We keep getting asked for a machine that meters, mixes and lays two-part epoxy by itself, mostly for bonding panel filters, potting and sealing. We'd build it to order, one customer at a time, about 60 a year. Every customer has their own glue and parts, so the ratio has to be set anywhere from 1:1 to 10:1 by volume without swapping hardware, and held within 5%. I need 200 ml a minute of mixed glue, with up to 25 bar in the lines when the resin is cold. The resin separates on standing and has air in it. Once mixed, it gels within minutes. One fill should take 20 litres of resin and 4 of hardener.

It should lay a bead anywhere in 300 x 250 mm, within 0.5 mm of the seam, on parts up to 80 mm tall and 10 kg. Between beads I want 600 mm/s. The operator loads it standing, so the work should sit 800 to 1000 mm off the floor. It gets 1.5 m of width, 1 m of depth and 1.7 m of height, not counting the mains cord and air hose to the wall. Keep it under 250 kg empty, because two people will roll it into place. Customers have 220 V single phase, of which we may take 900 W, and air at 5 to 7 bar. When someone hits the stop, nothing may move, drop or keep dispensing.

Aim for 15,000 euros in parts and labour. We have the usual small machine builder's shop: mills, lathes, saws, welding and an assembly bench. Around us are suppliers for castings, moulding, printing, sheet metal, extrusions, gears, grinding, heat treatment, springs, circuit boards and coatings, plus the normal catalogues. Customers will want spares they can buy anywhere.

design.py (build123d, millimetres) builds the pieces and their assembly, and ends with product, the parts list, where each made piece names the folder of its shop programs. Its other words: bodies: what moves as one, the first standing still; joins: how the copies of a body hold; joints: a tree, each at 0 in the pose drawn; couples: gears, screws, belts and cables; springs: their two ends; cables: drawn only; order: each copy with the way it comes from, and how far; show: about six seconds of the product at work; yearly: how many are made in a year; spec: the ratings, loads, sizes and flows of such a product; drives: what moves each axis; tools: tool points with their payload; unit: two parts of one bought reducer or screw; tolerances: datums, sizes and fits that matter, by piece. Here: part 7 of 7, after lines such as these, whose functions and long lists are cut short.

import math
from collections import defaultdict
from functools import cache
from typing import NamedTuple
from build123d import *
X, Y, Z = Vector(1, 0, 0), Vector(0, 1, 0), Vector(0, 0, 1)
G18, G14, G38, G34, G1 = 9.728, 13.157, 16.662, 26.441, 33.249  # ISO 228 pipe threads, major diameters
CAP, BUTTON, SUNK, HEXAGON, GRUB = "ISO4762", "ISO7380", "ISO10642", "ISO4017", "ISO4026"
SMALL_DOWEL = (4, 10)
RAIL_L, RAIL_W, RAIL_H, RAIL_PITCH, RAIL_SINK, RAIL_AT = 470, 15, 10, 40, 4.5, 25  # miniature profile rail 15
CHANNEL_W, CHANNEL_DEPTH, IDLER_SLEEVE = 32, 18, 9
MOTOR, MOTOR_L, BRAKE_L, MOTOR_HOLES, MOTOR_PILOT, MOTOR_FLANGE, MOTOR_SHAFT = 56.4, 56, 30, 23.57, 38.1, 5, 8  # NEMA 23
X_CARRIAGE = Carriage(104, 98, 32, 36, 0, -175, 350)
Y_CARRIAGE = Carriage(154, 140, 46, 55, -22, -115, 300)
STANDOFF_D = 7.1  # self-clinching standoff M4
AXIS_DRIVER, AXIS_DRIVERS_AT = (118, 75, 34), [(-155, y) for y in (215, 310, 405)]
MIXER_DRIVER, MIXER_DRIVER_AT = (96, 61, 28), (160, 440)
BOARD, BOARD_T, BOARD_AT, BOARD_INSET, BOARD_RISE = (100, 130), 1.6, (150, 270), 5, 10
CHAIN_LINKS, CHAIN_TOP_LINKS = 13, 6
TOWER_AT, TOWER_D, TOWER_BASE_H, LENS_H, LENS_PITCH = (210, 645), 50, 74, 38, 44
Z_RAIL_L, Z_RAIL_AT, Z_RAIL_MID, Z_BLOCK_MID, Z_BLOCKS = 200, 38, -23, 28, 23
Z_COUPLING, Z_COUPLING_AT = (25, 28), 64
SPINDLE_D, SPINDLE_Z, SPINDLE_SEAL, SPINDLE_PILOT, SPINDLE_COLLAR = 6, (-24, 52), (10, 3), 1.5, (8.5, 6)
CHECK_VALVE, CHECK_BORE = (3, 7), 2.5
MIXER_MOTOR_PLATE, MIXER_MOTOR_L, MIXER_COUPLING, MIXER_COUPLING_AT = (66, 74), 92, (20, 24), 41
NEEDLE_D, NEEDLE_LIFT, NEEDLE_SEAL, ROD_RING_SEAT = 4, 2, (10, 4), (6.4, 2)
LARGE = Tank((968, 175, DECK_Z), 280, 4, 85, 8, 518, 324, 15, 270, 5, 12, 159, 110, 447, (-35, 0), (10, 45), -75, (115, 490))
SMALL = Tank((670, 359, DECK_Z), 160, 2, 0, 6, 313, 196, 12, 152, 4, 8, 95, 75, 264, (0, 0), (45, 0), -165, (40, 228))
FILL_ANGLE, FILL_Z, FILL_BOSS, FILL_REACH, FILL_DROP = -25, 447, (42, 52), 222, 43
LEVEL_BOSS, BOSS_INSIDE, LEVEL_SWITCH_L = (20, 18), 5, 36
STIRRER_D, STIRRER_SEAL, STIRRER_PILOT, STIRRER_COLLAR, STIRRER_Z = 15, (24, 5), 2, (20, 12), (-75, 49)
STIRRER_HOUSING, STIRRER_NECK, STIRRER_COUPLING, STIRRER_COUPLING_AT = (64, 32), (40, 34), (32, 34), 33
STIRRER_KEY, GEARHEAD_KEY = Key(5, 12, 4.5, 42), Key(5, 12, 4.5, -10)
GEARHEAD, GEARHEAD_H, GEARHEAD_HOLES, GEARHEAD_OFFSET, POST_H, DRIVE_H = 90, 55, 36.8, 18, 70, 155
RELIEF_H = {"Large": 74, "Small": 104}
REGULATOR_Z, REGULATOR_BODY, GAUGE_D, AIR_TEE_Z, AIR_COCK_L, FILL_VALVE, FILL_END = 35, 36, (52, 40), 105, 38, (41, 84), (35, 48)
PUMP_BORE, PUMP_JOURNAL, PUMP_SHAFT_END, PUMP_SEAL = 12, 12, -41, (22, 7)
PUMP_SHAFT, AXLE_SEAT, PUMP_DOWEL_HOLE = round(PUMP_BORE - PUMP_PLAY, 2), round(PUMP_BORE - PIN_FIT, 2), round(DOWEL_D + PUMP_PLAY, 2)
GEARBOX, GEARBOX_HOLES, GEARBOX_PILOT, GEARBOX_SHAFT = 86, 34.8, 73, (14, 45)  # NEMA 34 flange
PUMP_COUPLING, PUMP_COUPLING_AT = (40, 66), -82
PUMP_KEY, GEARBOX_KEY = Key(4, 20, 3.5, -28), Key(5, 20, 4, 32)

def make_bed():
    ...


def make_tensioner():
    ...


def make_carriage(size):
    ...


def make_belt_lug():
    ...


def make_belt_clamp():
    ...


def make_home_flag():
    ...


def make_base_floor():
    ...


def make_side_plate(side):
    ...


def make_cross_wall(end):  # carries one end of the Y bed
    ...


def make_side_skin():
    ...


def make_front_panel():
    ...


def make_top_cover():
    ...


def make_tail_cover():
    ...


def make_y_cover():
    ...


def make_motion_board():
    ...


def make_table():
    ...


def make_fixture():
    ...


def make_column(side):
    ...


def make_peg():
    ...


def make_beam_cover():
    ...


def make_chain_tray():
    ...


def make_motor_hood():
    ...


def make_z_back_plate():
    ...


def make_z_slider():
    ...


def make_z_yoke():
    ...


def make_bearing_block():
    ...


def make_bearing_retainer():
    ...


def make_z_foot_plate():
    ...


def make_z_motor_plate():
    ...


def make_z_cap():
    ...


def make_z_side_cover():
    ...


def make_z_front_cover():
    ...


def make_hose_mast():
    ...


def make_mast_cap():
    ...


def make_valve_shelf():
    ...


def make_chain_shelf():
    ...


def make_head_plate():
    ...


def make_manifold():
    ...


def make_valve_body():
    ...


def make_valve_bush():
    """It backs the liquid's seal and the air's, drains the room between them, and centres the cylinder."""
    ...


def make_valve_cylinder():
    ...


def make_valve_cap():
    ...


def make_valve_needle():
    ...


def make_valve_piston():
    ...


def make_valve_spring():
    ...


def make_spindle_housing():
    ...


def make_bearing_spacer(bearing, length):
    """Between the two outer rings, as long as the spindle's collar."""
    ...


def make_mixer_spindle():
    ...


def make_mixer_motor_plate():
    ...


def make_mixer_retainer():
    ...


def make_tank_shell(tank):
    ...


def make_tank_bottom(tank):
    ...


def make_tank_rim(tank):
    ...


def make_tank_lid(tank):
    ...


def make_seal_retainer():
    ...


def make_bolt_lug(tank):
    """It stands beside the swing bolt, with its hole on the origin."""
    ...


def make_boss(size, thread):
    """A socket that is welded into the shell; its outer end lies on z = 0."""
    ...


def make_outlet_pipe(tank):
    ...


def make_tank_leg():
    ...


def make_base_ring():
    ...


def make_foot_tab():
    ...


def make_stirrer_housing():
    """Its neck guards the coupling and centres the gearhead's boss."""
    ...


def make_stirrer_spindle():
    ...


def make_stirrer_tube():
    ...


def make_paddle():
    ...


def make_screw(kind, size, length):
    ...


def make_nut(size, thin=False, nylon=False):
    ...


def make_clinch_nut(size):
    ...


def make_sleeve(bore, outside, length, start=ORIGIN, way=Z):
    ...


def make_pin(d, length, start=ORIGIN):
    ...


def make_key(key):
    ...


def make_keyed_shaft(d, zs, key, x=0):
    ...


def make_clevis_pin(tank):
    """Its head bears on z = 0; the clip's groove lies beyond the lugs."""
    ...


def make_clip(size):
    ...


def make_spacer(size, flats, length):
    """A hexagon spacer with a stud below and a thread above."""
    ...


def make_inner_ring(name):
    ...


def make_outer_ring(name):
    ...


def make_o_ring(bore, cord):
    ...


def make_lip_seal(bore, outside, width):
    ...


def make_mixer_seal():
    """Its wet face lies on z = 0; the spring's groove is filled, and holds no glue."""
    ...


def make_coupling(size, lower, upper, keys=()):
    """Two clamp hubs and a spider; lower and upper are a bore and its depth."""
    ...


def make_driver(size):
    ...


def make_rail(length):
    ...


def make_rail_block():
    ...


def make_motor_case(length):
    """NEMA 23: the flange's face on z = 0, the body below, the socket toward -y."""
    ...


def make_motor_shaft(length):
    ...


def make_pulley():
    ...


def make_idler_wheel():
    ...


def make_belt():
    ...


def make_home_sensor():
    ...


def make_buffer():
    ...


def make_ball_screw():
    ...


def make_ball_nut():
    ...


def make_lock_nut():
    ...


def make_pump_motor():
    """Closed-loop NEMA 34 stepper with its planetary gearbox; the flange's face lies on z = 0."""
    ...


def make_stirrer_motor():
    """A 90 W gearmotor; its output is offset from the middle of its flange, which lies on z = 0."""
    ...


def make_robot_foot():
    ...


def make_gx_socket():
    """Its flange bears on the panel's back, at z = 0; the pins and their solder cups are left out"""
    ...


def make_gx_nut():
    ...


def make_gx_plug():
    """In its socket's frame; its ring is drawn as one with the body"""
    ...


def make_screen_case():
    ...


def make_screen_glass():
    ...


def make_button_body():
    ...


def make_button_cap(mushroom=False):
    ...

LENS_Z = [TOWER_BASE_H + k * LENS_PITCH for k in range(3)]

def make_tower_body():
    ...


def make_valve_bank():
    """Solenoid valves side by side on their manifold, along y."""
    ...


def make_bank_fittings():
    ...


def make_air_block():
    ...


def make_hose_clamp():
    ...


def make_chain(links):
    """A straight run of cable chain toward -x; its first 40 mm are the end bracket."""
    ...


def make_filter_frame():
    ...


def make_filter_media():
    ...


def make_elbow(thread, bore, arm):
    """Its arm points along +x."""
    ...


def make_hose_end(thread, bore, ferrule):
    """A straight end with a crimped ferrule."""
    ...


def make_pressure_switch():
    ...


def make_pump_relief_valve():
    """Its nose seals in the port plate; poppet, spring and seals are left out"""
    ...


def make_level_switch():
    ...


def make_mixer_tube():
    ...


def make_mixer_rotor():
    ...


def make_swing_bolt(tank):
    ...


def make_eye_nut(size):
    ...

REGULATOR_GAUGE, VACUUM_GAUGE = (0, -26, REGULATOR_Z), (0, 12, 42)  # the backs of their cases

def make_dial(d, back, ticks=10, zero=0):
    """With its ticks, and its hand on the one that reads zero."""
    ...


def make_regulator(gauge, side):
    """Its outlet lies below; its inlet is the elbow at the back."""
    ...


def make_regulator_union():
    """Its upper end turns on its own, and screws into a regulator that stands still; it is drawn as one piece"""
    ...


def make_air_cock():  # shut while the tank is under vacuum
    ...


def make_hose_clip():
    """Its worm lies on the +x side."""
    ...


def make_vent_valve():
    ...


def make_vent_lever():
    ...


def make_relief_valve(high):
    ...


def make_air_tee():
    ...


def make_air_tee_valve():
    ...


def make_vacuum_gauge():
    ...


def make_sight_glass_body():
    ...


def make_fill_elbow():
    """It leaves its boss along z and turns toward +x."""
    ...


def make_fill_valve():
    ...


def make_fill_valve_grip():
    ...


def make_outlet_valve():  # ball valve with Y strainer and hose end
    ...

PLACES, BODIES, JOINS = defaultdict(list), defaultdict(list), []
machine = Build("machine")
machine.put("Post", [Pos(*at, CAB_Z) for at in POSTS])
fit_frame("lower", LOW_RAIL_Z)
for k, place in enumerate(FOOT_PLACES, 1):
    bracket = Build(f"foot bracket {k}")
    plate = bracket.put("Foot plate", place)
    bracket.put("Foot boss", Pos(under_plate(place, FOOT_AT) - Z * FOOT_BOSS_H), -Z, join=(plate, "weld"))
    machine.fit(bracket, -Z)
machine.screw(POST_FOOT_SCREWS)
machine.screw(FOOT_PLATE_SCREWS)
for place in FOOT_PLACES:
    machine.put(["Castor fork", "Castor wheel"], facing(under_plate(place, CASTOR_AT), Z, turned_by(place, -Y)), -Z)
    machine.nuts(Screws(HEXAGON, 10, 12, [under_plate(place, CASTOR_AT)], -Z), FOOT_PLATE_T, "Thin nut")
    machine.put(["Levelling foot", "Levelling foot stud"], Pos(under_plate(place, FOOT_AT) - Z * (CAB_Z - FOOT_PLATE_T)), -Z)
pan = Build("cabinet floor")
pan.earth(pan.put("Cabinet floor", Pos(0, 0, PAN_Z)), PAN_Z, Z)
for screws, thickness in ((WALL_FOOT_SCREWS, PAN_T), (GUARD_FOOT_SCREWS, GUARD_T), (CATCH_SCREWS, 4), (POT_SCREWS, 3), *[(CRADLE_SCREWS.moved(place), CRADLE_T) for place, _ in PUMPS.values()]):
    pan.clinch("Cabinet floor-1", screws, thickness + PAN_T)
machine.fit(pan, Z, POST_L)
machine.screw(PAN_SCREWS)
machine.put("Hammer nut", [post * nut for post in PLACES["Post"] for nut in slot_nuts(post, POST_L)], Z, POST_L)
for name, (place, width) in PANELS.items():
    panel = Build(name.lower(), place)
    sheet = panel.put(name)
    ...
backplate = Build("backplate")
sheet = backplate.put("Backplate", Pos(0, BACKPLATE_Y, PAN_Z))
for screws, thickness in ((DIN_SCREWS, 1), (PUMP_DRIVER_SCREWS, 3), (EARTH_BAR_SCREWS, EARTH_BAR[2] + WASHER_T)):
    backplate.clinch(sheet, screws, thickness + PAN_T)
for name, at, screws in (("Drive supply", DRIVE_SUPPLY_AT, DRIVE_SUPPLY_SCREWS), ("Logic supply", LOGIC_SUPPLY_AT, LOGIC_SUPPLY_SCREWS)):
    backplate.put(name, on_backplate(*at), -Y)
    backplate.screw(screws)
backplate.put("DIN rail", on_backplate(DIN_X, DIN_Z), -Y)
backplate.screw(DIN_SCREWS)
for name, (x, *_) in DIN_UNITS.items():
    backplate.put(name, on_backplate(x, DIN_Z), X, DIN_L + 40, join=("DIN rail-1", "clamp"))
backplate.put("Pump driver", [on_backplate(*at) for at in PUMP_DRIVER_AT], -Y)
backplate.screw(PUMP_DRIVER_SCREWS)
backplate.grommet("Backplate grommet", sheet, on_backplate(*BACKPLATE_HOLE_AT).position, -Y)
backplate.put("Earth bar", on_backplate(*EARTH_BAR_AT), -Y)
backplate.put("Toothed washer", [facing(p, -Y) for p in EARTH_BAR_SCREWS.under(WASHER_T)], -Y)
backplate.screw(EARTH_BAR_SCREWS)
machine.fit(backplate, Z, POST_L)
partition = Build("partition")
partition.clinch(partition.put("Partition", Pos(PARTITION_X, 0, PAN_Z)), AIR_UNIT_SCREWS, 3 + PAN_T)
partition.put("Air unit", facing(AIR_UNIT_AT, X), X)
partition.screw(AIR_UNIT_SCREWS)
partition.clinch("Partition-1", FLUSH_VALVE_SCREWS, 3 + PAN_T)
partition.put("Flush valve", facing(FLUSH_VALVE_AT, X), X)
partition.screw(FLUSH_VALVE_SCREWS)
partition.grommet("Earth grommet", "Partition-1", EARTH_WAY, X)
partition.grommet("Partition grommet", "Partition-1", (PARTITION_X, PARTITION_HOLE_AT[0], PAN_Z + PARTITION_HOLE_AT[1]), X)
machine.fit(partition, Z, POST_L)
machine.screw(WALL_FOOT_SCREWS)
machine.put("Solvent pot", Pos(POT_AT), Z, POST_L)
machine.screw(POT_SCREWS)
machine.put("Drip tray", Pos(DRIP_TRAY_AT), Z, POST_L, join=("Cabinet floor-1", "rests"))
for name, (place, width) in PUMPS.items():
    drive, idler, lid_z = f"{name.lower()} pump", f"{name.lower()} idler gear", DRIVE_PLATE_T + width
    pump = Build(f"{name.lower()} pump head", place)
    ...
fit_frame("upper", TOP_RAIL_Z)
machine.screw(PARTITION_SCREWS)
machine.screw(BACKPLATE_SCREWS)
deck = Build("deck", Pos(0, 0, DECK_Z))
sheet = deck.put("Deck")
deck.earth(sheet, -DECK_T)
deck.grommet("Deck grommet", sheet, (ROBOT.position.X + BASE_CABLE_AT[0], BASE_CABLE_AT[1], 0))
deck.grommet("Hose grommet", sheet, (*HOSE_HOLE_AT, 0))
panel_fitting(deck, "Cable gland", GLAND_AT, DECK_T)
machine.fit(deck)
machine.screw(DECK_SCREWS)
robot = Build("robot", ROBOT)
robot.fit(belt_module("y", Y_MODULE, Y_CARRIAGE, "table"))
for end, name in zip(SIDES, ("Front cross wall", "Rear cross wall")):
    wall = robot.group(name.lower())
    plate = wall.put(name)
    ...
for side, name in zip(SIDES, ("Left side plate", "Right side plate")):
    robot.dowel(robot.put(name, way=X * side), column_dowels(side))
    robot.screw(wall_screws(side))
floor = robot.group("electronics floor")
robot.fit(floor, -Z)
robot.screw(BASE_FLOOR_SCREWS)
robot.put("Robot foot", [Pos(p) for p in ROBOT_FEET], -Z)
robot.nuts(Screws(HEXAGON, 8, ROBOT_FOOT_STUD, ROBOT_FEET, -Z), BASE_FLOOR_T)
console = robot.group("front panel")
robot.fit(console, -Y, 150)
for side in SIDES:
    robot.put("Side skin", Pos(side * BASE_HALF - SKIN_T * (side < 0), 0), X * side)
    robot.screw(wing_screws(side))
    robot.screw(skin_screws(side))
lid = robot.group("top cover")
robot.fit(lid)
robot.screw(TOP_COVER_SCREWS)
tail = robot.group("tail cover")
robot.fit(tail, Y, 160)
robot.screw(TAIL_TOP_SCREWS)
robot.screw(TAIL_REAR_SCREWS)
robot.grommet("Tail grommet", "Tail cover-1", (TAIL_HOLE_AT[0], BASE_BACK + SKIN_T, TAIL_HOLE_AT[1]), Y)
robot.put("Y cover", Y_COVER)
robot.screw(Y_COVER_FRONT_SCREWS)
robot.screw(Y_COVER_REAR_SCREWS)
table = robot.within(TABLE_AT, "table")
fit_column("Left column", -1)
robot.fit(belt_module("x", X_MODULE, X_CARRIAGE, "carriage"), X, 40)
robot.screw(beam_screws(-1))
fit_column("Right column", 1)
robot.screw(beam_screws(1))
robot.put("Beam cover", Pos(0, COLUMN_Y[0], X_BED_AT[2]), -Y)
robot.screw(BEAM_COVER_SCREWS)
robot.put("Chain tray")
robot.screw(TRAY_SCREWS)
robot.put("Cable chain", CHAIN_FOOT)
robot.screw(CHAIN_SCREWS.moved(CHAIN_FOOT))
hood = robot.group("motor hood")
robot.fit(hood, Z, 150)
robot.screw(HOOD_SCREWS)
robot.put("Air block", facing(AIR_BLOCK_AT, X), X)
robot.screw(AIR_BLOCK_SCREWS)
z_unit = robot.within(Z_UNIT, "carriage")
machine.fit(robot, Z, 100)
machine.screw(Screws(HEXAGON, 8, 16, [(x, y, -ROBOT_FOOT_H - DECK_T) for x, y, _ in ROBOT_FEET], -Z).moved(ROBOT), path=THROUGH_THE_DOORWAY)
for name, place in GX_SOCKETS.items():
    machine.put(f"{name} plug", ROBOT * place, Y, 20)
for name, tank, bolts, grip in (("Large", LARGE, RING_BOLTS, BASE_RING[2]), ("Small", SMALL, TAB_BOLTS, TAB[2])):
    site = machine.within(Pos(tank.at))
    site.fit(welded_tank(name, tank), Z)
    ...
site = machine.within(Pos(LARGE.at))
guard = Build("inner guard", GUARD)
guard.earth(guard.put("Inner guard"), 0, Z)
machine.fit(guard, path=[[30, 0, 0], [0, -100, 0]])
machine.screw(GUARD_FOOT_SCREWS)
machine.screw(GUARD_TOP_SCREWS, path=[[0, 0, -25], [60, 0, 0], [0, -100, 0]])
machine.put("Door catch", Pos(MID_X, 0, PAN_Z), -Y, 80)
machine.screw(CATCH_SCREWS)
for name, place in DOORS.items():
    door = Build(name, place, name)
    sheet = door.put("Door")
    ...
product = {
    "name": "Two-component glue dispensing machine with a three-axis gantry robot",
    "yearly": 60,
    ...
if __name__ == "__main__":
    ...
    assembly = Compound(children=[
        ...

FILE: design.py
        *[at * make_lip_seal(PUMP_BORE, *PUMP_SEAL) for at in PLACES["Pump seal"]],  # Pump seal
        *[at * make_pressure_switch() for at in PLACES["Pressure switch"]],  # Pressure switch
        *[at * make_pump_relief_valve() for at in PLACES["Pump relief valve"]],  # Pump relief valve
        *[at * make_hose_end(G38, 9, (20, 40)) for at in PLACES["Pump hose end"]],  # Pump hose end
        *[at * make_coupling(PUMP_COUPLING, (GEARBOX_SHAFT[0], 27), (PUMP_SHAFT, 27), (GEARBOX_KEY, PUMP_KEY)) for at in PLACES["Pump coupling"]],  # Pump coupling
        *[at * make_key(PUMP_KEY) for at in PLACES["Pump key"]],  # Pump key
        *[at * make_pump_motor() for at in PLACES["Pump motor"]],  # Pump motor
        *[at * make_keyed_shaft(GEARBOX_SHAFT[0], (-26, GEARBOX_SHAFT[1]), GEARBOX_KEY) for at in PLACES["Pump motor shaft"]],  # Pump motor shaft
        *[at * make_bed() for at in PLACES["Bed"]],  # Bed
        *[at * make_tensioner() for at in PLACES["Tensioner"]],  # Tensioner
        *[at * make_carriage(X_CARRIAGE) for at in PLACES["X carriage"]],  # X carriage
        *[at * make_carriage(Y_CARRIAGE) for at in PLACES["Y carriage"]],  # Y carriage
        *[at * make_belt_lug() for at in PLACES["Belt lug"]],  # Belt lug
        *[at * make_belt_clamp() for at in PLACES["Belt clamp"]],  # Belt clamp
        *[at * make_home_flag() for at in PLACES["Home flag"]],  # Home flag
        *[at * make_rail(RAIL_L) for at in PLACES["Guide rail"]],  # Guide rail
        *[at * make_rail(Z_RAIL_L) for at in PLACES["Z guide rail"]],  # Z guide rail
        *[at * make_rail_block() for at in PLACES["Guide block"]],  # Guide block
        *[at * make_motor_case(MOTOR_L + BRAKE_L) for at in PLACES["Belt motor"]],  # Belt motor
        *[at * make_motor_shaft(35) for at in PLACES["Belt motor shaft"]],  # Belt motor shaft
        *[at * make_pulley() for at in PLACES["Pulley"]],  # Pulley
        *[at * make_sleeve(5, IDLER_SLEEVE, CHANNEL_DEPTH + 2, Z * -CHANNEL_DEPTH) for at in PLACES["Idler sleeve"]],  # Idler sleeve
        *[at * make_idler_wheel() for at in PLACES["Idler"]],  # Idler
        *[at * make_belt() for at in PLACES["Belt"]],  # Belt
        *[at * make_home_sensor() for at in PLACES["Home sensor"]],  # Home sensor
        *[at * make_buffer() for at in PLACES["Buffer"]],  # Buffer
        *[at * make_base_floor() for at in PLACES["Base floor"]],  # Base floor
        *[at * make_side_plate(-1) for at in PLACES["Left side plate"]],  # Left side plate
        *[at * make_side_plate(1) for at in PLACES["Right side plate"]],  # Right side plate
        *[at * make_cross_wall(-1) for at in PLACES["Front cross wall"]],  # Front cross wall
        *[at * make_cross_wall(1) for at in PLACES["Rear cross wall"]],  # Rear cross wall
        *[at * make_side_skin() for at in PLACES["Side skin"]],  # Side skin
        *[at * make_front_panel() for at in PLACES["Front panel"]],  # Front panel
        *[at * make_top_cover() for at in PLACES["Top cover"]],  # Top cover
        *[at * make_tail_cover() for at in PLACES["Tail cover"]],  # Tail cover
        *[at * make_y_cover() for at in PLACES["Y cover"]],  # Y cover
        *[at * make_motion_board() for at in PLACES["Motion board"]],  # Motion board
        *[at * make_table() for at in PLACES["Table"]],  # Table
        *[at * make_fixture() for at in PLACES["Fixture"]],  # Fixture
        *[at * make_column(-1) for at in PLACES["Left column"]],  # Left column
        *[at * make_column(1) for at in PLACES["Right column"]],  # Right column
        *[at * make_peg() for at in PLACES["Peg"]],  # Peg
        *[at * make_beam_cover() for at in PLACES["Beam cover"]],  # Beam cover
        *[at * make_chain_tray() for at in PLACES["Chain tray"]],  # Chain tray
        *[at * make_motor_hood() for at in PLACES["Motor hood"]],  # Motor hood
        *[at * make_robot_foot() for at in PLACES["Robot foot"]],  # Robot foot
        *[at * make_driver(AXIS_DRIVER) for at in PLACES["Axis driver"]],  # Axis driver
        *[at * make_driver(MIXER_DRIVER) for at in PLACES["Mixer driver"]],  # Mixer driver
        *[at * make_spacer(3, 5.5, BOARD_RISE) for at in PLACES["Board spacer"]],  # Board spacer
        *[at * make_gx_socket() for at in PLACES["Power socket"]],  # Power socket
        *[at * make_gx_socket() for at in PLACES["Bus socket"]],  # Bus socket
        *[at * make_gx_socket() for at in PLACES["Stop socket"]],  # Stop socket
        *[at * make_gx_plug() for at in PLACES["Power plug"]],  # Power plug
        *[at * make_gx_plug() for at in PLACES["Bus plug"]],  # Bus plug
        *[at * make_gx_plug() for at in PLACES["Stop plug"]],  # Stop plug
        *[at * make_gx_nut() for at in PLACES["Socket nut"]],  # Socket nut
        *[at * make_screen_case() for at in PLACES["Touch screen"]],  # Touch screen
        *[at * make_screen_glass() for at in PLACES["Touch screen glass"]],  # Touch screen glass
        *[at * make_button_body() for at in PLACES["Emergency stop"]],  # Emergency stop
        *[at * make_button_cap(True) for at in PLACES["Emergency stop cap"]],  # Emergency stop cap
        *[at * make_button_body() for at in PLACES["Start button"]],  # Start button
        *[at * make_button_cap() for at in PLACES["Start button cap"]],  # Start button cap
        *[at * make_button_body() for at in PLACES["Purge button"]],  # Purge button
        *[at * make_button_cap() for at in PLACES["Purge button cap"]],  # Purge button cap
        *[at * make_tower_body() for at in PLACES["Tower light"]],  # Tower light
        *[at * make_sleeve(TOWER_D - 6, TOWER_D, LENS_H, Z * LENS_Z[0]) for at in PLACES["Green lens"]],  # Green lens
        *[at * make_sleeve(TOWER_D - 6, TOWER_D, LENS_H, Z * LENS_Z[1]) for at in PLACES["Amber lens"]],  # Amber lens
        *[at * make_sleeve(TOWER_D - 6, TOWER_D, LENS_H, Z * LENS_Z[2]) for at in PLACES["Red lens"]],  # Red lens
        *[at * make_air_block() for at in PLACES["Air block"]],  # Air block
        *[at * make_hose_clamp() for at in PLACES["Hose clamp"]],  # Hose clamp
        *[at * make_chain(CHAIN_LINKS) for at in PLACES["Cable chain"]],  # Cable chain
        *[at * make_chain(CHAIN_TOP_LINKS) for at in PLACES["Cable chain moving end"]],  # Cable chain moving end
        *[at * make_filter_frame() for at in PLACES["Filter frame"]],  # Filter frame
        *[at * make_filter_media() for at in PLACES["Filter media"]],  # Filter media
        *[at * make_z_back_plate() for at in PLACES["Z back plate"]],  # Z back plate
        *[at * make_z_slider() for at in PLACES["Z slider"]],  # Z slider
        *[at * make_z_yoke() for at in PLACES["Z yoke"]],  # Z yoke
        *[at * make_bearing_block() for at in PLACES["Bearing block"]],  # Bearing block
        *[at * make_bearing_retainer() for at in PLACES["Bearing retainer"]],  # Bearing retainer
        *[at * make_z_foot_plate() for at in PLACES["Z foot plate"]],  # Z foot plate
        *[at * make_z_motor_plate() for at in PLACES["Z motor plate"]],  # Z motor plate
        *[at * make_z_cap() for at in PLACES["Z cap"]],  # Z cap
        *[at * make_z_side_cover() for at in PLACES["Z side cover"]],  # Z side cover
        *[at * make_z_front_cover() for at in PLACES["Z front cover"]],  # Z front cover
        *[at * make_hose_mast() for at in PLACES["Hose mast"]],  # Hose mast
        *[at * make_mast_cap() for at in PLACES["Mast cap"]],  # Mast cap
        *[at * make_valve_shelf() for at in PLACES["Valve shelf"]],  # Valve shelf
        *[at * make_chain_shelf() for at in PLACES["Chain shelf"]],  # Chain shelf
        *[at * make_ball_screw() for at in PLACES["Ball screw"]],  # Ball screw
        *[at * make_ball_nut() for at in PLACES["Ball nut"]],  # Ball nut
        *[at * make_lock_nut() for at in PLACES["Lock nut"]],  # Lock nut
        *[at * make_outer_ring("7000") for at in PLACES["Bearing 7000 outer ring"]],  # Bearing 7000 outer ring
        *[at * make_inner_ring("7000") for at in PLACES["Bearing 7000 inner ring"]],  # Bearing 7000 inner ring
        *[at * make_outer_ring("608") for at in PLACES["Bearing 608 outer ring"]],  # Bearing 608 outer ring
        *[at * make_inner_ring("608") for at in PLACES["Bearing 608 inner ring"]],  # Bearing 608 inner ring
        *[at * make_coupling(Z_COUPLING, (8, 12.5), (MOTOR_SHAFT, 13.5)) for at in PLACES["Z coupling"]],  # Z coupling
        *[at * make_motor_case(MOTOR_L + BRAKE_L) for at in PLACES["Z motor"]],  # Z motor
        *[at * make_motor_shaft(21) for at in PLACES["Z motor shaft"]],  # Z motor shaft
        *[at * make_valve_bank() for at in PLACES["Solenoid bank"]],  # Solenoid bank
        *[at * make_bank_fittings() for at in PLACES["Solenoid bank fittings"]],  # Solenoid bank fittings
        *[at * make_head_plate() for at in PLACES["Head plate"]],  # Head plate
        *[at * make_manifold() for at in PLACES["Manifold"]],  # Manifold
        *[at * make_valve_body() for at in PLACES["Valve body"]],  # Valve body
        *[at * make_valve_bush() for at in PLACES["Valve bush"]],  # Valve bush
        *[at * make_valve_cylinder() for at in PLACES["Valve cylinder"]],  # Valve cylinder
        *[at * make_valve_cylinder() for at in PLACES["Purge cylinder"]],  # Purge cylinder
        *[at * make_valve_cap() for at in PLACES["Valve cap"]],  # Valve cap
        *[at * make_valve_cap() for at in PLACES["Purge cap"]],  # Purge cap
        *[at * make_valve_needle() for at in PLACES["Valve needle"]],  # Valve needle
        *[at * make_valve_piston() for at in PLACES["Valve piston"]],  # Valve piston
        *[at * make_valve_spring() for at in PLACES["Valve spring"]],  # Valve spring
        *[at * make_spindle_housing() for at in PLACES["Spindle housing"]],  # Spindle housing
        *[at * make_bearing_spacer("626", SPINDLE_COLLAR[1]) for at in PLACES["Mixer bearing spacer"]],  # Mixer bearing spacer
        *[at * make_mixer_spindle() for at in PLACES["Mixer spindle"]],  # Mixer spindle
        *[at * make_mixer_motor_plate() for at in PLACES["Mixer motor plate"]],  # Mixer motor plate
        *[at * make_mixer_retainer() for at in PLACES["Mixer retainer"]],  # Mixer retainer
        *[at * make_outer_ring("626") for at in PLACES["Bearing 626 outer ring"]],  # Bearing 626 outer ring
        *[at * make_inner_ring("626") for at in PLACES["Bearing 626 inner ring"]],  # Bearing 626 inner ring
        *[at * make_mixer_seal() for at in PLACES["Mixer seal"]],  # Mixer seal
        *[at * make_sleeve(1.5, *CHECK_VALVE) for at in PLACES["Purge check valve"]],  # Purge check valve
        *[at * make_lip_seal(NEEDLE_D, *NEEDLE_SEAL) for at in PLACES["Needle seal"]],  # Needle seal
        *[at * make_o_ring(5, 1.5) for at in PLACES["Seat O-ring"]],  # Seat O-ring
        *[at * make_o_ring(NEEDLE_D, 1.5) for at in PLACES["Rod O-ring"]],  # Rod O-ring
        *[at * make_o_ring(16, 2) for at in PLACES["Piston O-ring"]],  # Piston O-ring
        *[at * make_coupling(MIXER_COUPLING, (SPINDLE_D, 11.5), (MOTOR_SHAFT, 12.2)) for at in PLACES["Mixer coupling"]],  # Mixer coupling
        *[at * make_motor_case(MIXER_MOTOR_L) for at in PLACES["Mixer motor"]],  # Mixer motor
        *[at * make_motor_shaft(21) for at in PLACES["Mixer motor shaft"]],  # Mixer motor shaft
        *[at * make_mixer_tube() for at in PLACES["Mixer tube"]],  # Mixer tube
        *[at * make_mixer_rotor() for at in PLACES["Mixer rotor"]],  # Mixer rotor
        *[at * make_elbow(G18, 4.5, 46) for at in PLACES["Hose elbow"]],  # Hose elbow
        *[at * make_elbow(G18, 4.5, 22) for at in PLACES["Purge elbow"]],  # Purge elbow
        *[at * make_elbow(5, 2.5, 17) for at in PLACES["Air elbow"]],  # Air elbow
        *[at * make_tank_shell(LARGE) for at in PLACES["Large tank shell"]],  # Large tank shell
        *[at * make_tank_shell(SMALL) for at in PLACES["Small tank shell"]],  # Small tank shell
        *[at * make_tank_bottom(LARGE) for at in PLACES["Large tank bottom"]],  # Large tank bottom
        *[at * make_tank_bottom(SMALL) for at in PLACES["Small tank bottom"]],  # Small tank bottom
        *[at * make_tank_rim(LARGE) for at in PLACES["Large tank rim"]],  # Large tank rim
        *[at * make_tank_rim(SMALL) for at in PLACES["Small tank rim"]],  # Small tank rim
        *[at * make_tank_lid(LARGE) for at in PLACES["Large lid"]],  # Large lid
        *[at * make_tank_lid(SMALL) for at in PLACES["Small lid"]],  # Small lid
        *[at * make_bolt_lug(LARGE) for at in PLACES["Large bolt lug"]],  # Large bolt lug
        *[at * make_bolt_lug(SMALL) for at in PLACES["Small bolt lug"]],  # Small bolt lug
        *[at * make_outlet_pipe(LARGE) for at in PLACES["Large outlet pipe"]],  # Large outlet pipe
        *[at * make_outlet_pipe(SMALL) for at in PLACES["Small outlet pipe"]],  # Small outlet pipe
        *[at * make_boss(LEVEL_BOSS, G14) for at in PLACES["Level boss"]],  # Level boss
        *[at * make_boss(FILL_BOSS, G1) for at in PLACES["Filling boss"]],  # Filling boss
        *[at * make_tank_leg() for at in PLACES["Tank leg"]],  # Tank leg
        *[at * make_base_ring() for at in PLACES["Base ring"]],  # Base ring
        *[at * make_foot_tab() for at in PLACES["Foot tab"]],  # Foot tab
        *[at * make_stirrer_housing() for at in PLACES["Stirrer housing"]],  # Stirrer housing
        *[at * make_bearing_spacer("6002", STIRRER_COLLAR[1]) for at in PLACES["Stirrer bearing spacer"]],  # Stirrer bearing spacer
        *[at * make_stirrer_spindle() for at in PLACES["Stirrer spindle"]],  # Stirrer spindle
        *[at * make_stirrer_tube() for at in PLACES["Stirrer tube"]],  # Stirrer tube
        *[at * make_paddle() for at in PLACES["Paddle"]],  # Paddle
        *[at * make_o_ring(LARGE.ring, LARGE.cord) for at in PLACES["Large lid O-ring"]],  # Large lid O-ring
        *[at * make_o_ring(SMALL.ring, SMALL.cord) for at in PLACES["Small lid O-ring"]],  # Small lid O-ring
        *[at * make_swing_bolt(LARGE) for at in PLACES["Large swing bolt"]],  # Large swing bolt
        *[at * make_swing_bolt(SMALL) for at in PLACES["Small swing bolt"]],  # Small swing bolt
        *[at * make_clevis_pin(LARGE) for at in PLACES["Large clevis pin"]],  # Large clevis pin
        *[at * make_clevis_pin(SMALL) for at in PLACES["Small clevis pin"]],  # Small clevis pin
        *[at * make_clip(LARGE.bolt) for at in PLACES["Large clip"]],  # Large clip
        *[at * make_clip(SMALL.bolt) for at in PLACES["Small clip"]],  # Small clip
        *[at * make_eye_nut(LARGE.bolt) for at in PLACES["Large eye nut"]],  # Large eye nut
        *[at * make_eye_nut(SMALL.bolt) for at in PLACES["Small eye nut"]],  # Small eye nut
        *[at * make_outer_ring("6002") for at in PLACES["Bearing 6002 outer ring"]],  # Bearing 6002 outer ring
        *[at * make_inner_ring("6002") for at in PLACES["Bearing 6002 inner ring"]],  # Bearing 6002 inner ring
        *[at * make_lip_seal(STIRRER_D, *STIRRER_SEAL) for at in PLACES["Stirrer seal"]],  # Stirrer seal
        *[at * make_seal_retainer() for at in PLACES["Seal retainer"]],  # Seal retainer
        *[at * make_coupling(STIRRER_COUPLING, (STIRRER_D, 16.5), (STIRRER_D, 16.5), (STIRRER_KEY, GEARHEAD_KEY)) for at in PLACES["Stirrer coupling"]],  # Stirrer coupling
        *[at * make_key(STIRRER_KEY) for at in PLACES["Stirrer key"]],  # Stirrer key
        *[at * make_spacer(6, 13, POST_H) for at in PLACES["Stirrer post"]],  # Stirrer post
        *[at * make_stirrer_motor() for at in PLACES["Stirrer motor"]],  # Stirrer motor
        *[at * make_keyed_shaft(STIRRER_D, (-18, 28), GEARHEAD_KEY, -GEARHEAD_OFFSET) for at in PLACES["Stirrer motor shaft"]],  # Stirrer motor shaft
        *[at * make_regulator(GAUGE_D[0], -1) for at in PLACES["Large regulator"]],  # Large regulator
        *[at * make_sleeve(30, 42, 12, (-19, 0, REGULATOR_Z), -X) for at in PLACES["Large regulator ring"]],  # Large regulator ring
        *[at * make_dial(GAUGE_D[0], REGULATOR_GAUGE) for at in PLACES["Large regulator dial"]],  # Large regulator dial
        *[at * make_regulator(GAUGE_D[1], 1) for at in PLACES["Small regulator"]],  # Small regulator
        *[at * make_sleeve(30, 42, 12, (19, 0, REGULATOR_Z), X) for at in PLACES["Small regulator ring"]],  # Small regulator ring
        *[at * make_dial(GAUGE_D[1], REGULATOR_GAUGE) for at in PLACES["Small regulator dial"]],  # Small regulator dial
        *[at * make_regulator_union() for at in PLACES["Regulator union"]],  # Regulator union
        *[at * make_air_cock() for at in PLACES["Air cock"]],  # Air cock
        *[at * make_level_switch() for at in PLACES["Level switch"]],  # Level switch
        *[at * make_vent_valve() for at in PLACES["Vent valve"]],  # Vent valve
        *[at * make_vent_lever() for at in PLACES["Vent valve lever"]],  # Vent valve lever
        *[at * make_relief_valve(RELIEF_H["Large"]) for at in PLACES["Large relief valve"]],  # Large relief valve
        *[at * make_relief_valve(RELIEF_H["Small"]) for at in PLACES["Small relief valve"]],  # Small relief valve
        *[at * make_air_tee() for at in PLACES["Air tee"]],  # Air tee
        *[at * make_air_tee_valve() for at in PLACES["Air tee valve"]],  # Air tee valve
        *[at * make_vacuum_gauge() for at in PLACES["Vacuum gauge"]],  # Vacuum gauge
        *[at * make_dial(GAUGE_D[0], VACUUM_GAUGE, 12, 2) for at in PLACES["Vacuum gauge dial"]],  # Vacuum gauge dial
        *[at * make_sight_glass_body() for at in PLACES["Sight glass"]],  # Sight glass
        *[at * make_pin(34, 6, (0, 0, 6)) for at in PLACES["Sight glass window"]],  # Sight glass window
        *[at * make_elbow(G14, 6, 28) for at in PLACES["Level elbow"]],  # Level elbow
        *[at * make_fill_elbow() for at in PLACES["Filling elbow"]],  # Filling elbow
        *[at * make_fill_valve() for at in PLACES["Filling valve"]],  # Filling valve
        *[at * make_fill_valve_grip() for at in PLACES["Filling valve grip"]],  # Filling valve grip
        *[at * make_hose_end(G1, 22, FILL_END) for at in PLACES["Filling hose end"]],  # Filling hose end
        *[at * make_hose_clip() for at in PLACES["Hose clip"]],  # Hose clip
        *[at * make_outlet_valve() for at in PLACES["Outlet valve"]],  # Outlet valve
        *[at * make_screw(BUTTON, 3, 5) for at in PLACES["Button screw M3x5"]],  # Button screw M3x5
        *[at * make_screw(BUTTON, 3, 6) for at in PLACES["Button screw M3x6"]],  # Button screw M3x6
        *[at * make_screw(BUTTON, 3, 8) for at in PLACES["Button screw M3x8"]],  # Button screw M3x8
        *[at * make_screw(BUTTON, 3, 10) for at in PLACES["Button screw M3x10"]],  # Button screw M3x10
        *[at * make_screw(BUTTON, 4, 6) for at in PLACES["Button screw M4x6 with thread lock"]],  # Button screw M4x6 with thread lock
        *[at * make_screw(BUTTON, 4, 8) for at in PLACES["Button screw M4x8 with thread lock"]],  # Button screw M4x8 with thread lock
        *[at * make_screw(BUTTON, 4, 10) for at in PLACES["Button screw M4x10 with thread lock"]],  # Button screw M4x10 with thread lock
        *[at * make_screw(BUTTON, 4, 12) for at in PLACES["Button screw M4x12"]],  # Button screw M4x12
        *[at * make_screw(BUTTON, 4, 16) for at in PLACES["Button screw M4x16"]],  # Button screw M4x16
        *[at * make_screw(BUTTON, 4, 20) for at in PLACES["Button screw M4x20"]],  # Button screw M4x20
        *[at * make_screw(BUTTON, 4, 35) for at in PLACES["Button screw M4x35"]],  # Button screw M4x35
        *[at * make_screw(BUTTON, 5, 10) for at in PLACES["Button screw M5x10"]],  # Button screw M5x10
        *[at * make_screw(BUTTON, 5, 12) for at in PLACES["Button screw M5x12"]],  # Button screw M5x12
        *[at * make_screw(BUTTON, 5, 16) for at in PLACES["Button screw M5x16"]],  # Button screw M5x16
        *[at * make_screw(BUTTON, 5, 25) for at in PLACES["Button screw M5x25"]],  # Button screw M5x25
        *[at * make_screw(BUTTON, 6, 20) for at in PLACES["Button screw M6x20"]],  # Button screw M6x20
        *[at * make_screw(BUTTON, 8, 20) for at in PLACES["Button screw M8x20"]],  # Button screw M8x20
        *[at * make_screw(CAP, 3, 8) for at in PLACES["Cap screw M3x8"]],  # Cap screw M3x8
        *[at * make_screw(CAP, 3, 12) for at in PLACES["Cap screw M3x12"]],  # Cap screw M3x12
        *[at * make_screw(CAP, 4, 10) for at in PLACES["Cap screw M4x10"]],  # Cap screw M4x10
        *[at * make_screw(CAP, 4, 12) for at in PLACES["Cap screw M4x12"]],  # Cap screw M4x12
        *[at * make_screw(CAP, 4, 16) for at in PLACES["Cap screw M4x16"]],  # Cap screw M4x16
        *[at * make_screw(CAP, 4, 25) for at in PLACES["Cap screw M4x25"]],  # Cap screw M4x25
        *[at * make_screw(CAP, 4, 45) for at in PLACES["Cap screw M4x45"]],  # Cap screw M4x45
        *[at * make_screw(CAP, 4, 55) for at in PLACES["Cap screw M4x55"]],  # Cap screw M4x55
        *[at * make_screw(CAP, 4, 80) for at in PLACES["Cap screw M4x80"]],  # Cap screw M4x80
        *[at * make_screw(CAP, 5, 12) for at in PLACES["Cap screw M5x12"]],  # Cap screw M5x12
        *[at * make_screw(CAP, 5, 16) for at in PLACES["Cap screw M5x16"]],  # Cap screw M5x16
        *[at * make_screw(CAP, 5, 25) for at in PLACES["Cap screw M5x25"]],  # Cap screw M5x25
        *[at * make_screw(CAP, 5, 30) for at in PLACES["Cap screw M5x30"]],  # Cap screw M5x30
        *[at * make_screw(CAP, 5, 40) for at in PLACES["Cap screw M5x40"]],  # Cap screw M5x40
        *[at * make_screw(CAP, 6, 12) for at in PLACES["Cap screw M6x12"]],  # Cap screw M6x12
        *[at * make_screw(CAP, 6, 25) for at in PLACES["Cap screw M6x25"]],  # Cap screw M6x25
        *[at * make_screw(CAP, 6, 30) for at in PLACES["Cap screw M6x30"]],  # Cap screw M6x30
        *[at * make_screw(CAP, 6, 35) for at in PLACES["Cap screw M6x35"]],  # Cap screw M6x35
        *[at * make_screw(CAP, 6, 50) for at in PLACES["Cap screw M6x50"]],  # Cap screw M6x50
        *[at * make_screw(CAP, 6, 65) for at in PLACES["Cap screw M6x65"]],  # Cap screw M6x65
        *[at * make_clinch_nut(3) for at in PLACES["Clinch nut M3"]],  # Clinch nut M3
        *[at * make_clinch_nut(4) for at in PLACES["Clinch nut M4"]],  # Clinch nut M4
        *[at * make_clinch_nut(5) for at in PLACES["Clinch nut M5"]],  # Clinch nut M5
        *[at * make_clinch_nut(6) for at in PLACES["Clinch nut M6"]],  # Clinch nut M6
        *[at * make_screw(SUNK, 3, 10) for at in PLACES["Countersunk screw M3x10"]],  # Countersunk screw M3x10
        *[at * make_screw(SUNK, 5, 12) for at in PLACES["Countersunk screw M5x12"]],  # Countersunk screw M5x12
        *[at * make_pin(4, 8) for at in PLACES["Dowel pin 4x8"]],  # Dowel pin 4x8
        *[at * make_pin(*SMALL_DOWEL) for at in PLACES["Dowel pin 4x10"]],  # Dowel pin 4x10
        *[at * make_pin(5, 16) for at in PLACES["Dowel pin 5x16"]],  # Dowel pin 5x16
        *[at * make_pin(5, 26) for at in PLACES["Dowel pin 5x26"]],  # Dowel pin 5x26
        *[at * make_pin(5, 40) for at in PLACES["Dowel pin 5x40"]],  # Dowel pin 5x40
        *[at * make_pin(6, 16) for at in PLACES["Dowel pin 6x16"]],  # Dowel pin 6x16
        *[at * make_screw(HEXAGON, 6, 16) for at in PLACES["Hexagon bolt M6x16"]],  # Hexagon bolt M6x16
        *[at * make_screw(HEXAGON, 8, 16) for at in PLACES["Hexagon bolt M8x16"]],  # Hexagon bolt M8x16
        *[at * make_screw(HEXAGON, 8, 25) for at in PLACES["Hexagon bolt M8x25"]],  # Hexagon bolt M8x25
        *[at * make_nut(3) for at in PLACES["Nut M3"]],  # Nut M3
        *[at * make_nut(4) for at in PLACES["Nut M4"]],  # Nut M4
        *[at * make_nut(6) for at in PLACES["Nut M6"]],  # Nut M6
        *[at * make_nut(8) for at in PLACES["Nut M8"]],  # Nut M8
        *[at * make_nut(4, nylon=True) for at in PLACES["Self-locking nut M4"]],  # Self-locking nut M4
        *[at * make_nut(5, nylon=True) for at in PLACES["Self-locking nut M5"]],  # Self-locking nut M5
        *[at * make_screw(GRUB, 4, 4) for at in PLACES["Set screw M4x4 with thread lock"]],  # Set screw M4x4 with thread lock
        *[at * make_screw(GRUB, 5, 25) for at in PLACES["Set screw M5x25"]],  # Set screw M5x25
        *[at * make_sleeve(4, STANDOFF_D, 13) for at in PLACES["Standoff M4x13"]],  # Standoff M4x13
        *[at * make_nut(5, thin=True) for at in PLACES["Thin nut M5"]],  # Thin nut M5
        *[at * make_nut(10, thin=True) for at in PLACES["Thin nut M10"]],  # Thin nut M10
    ])
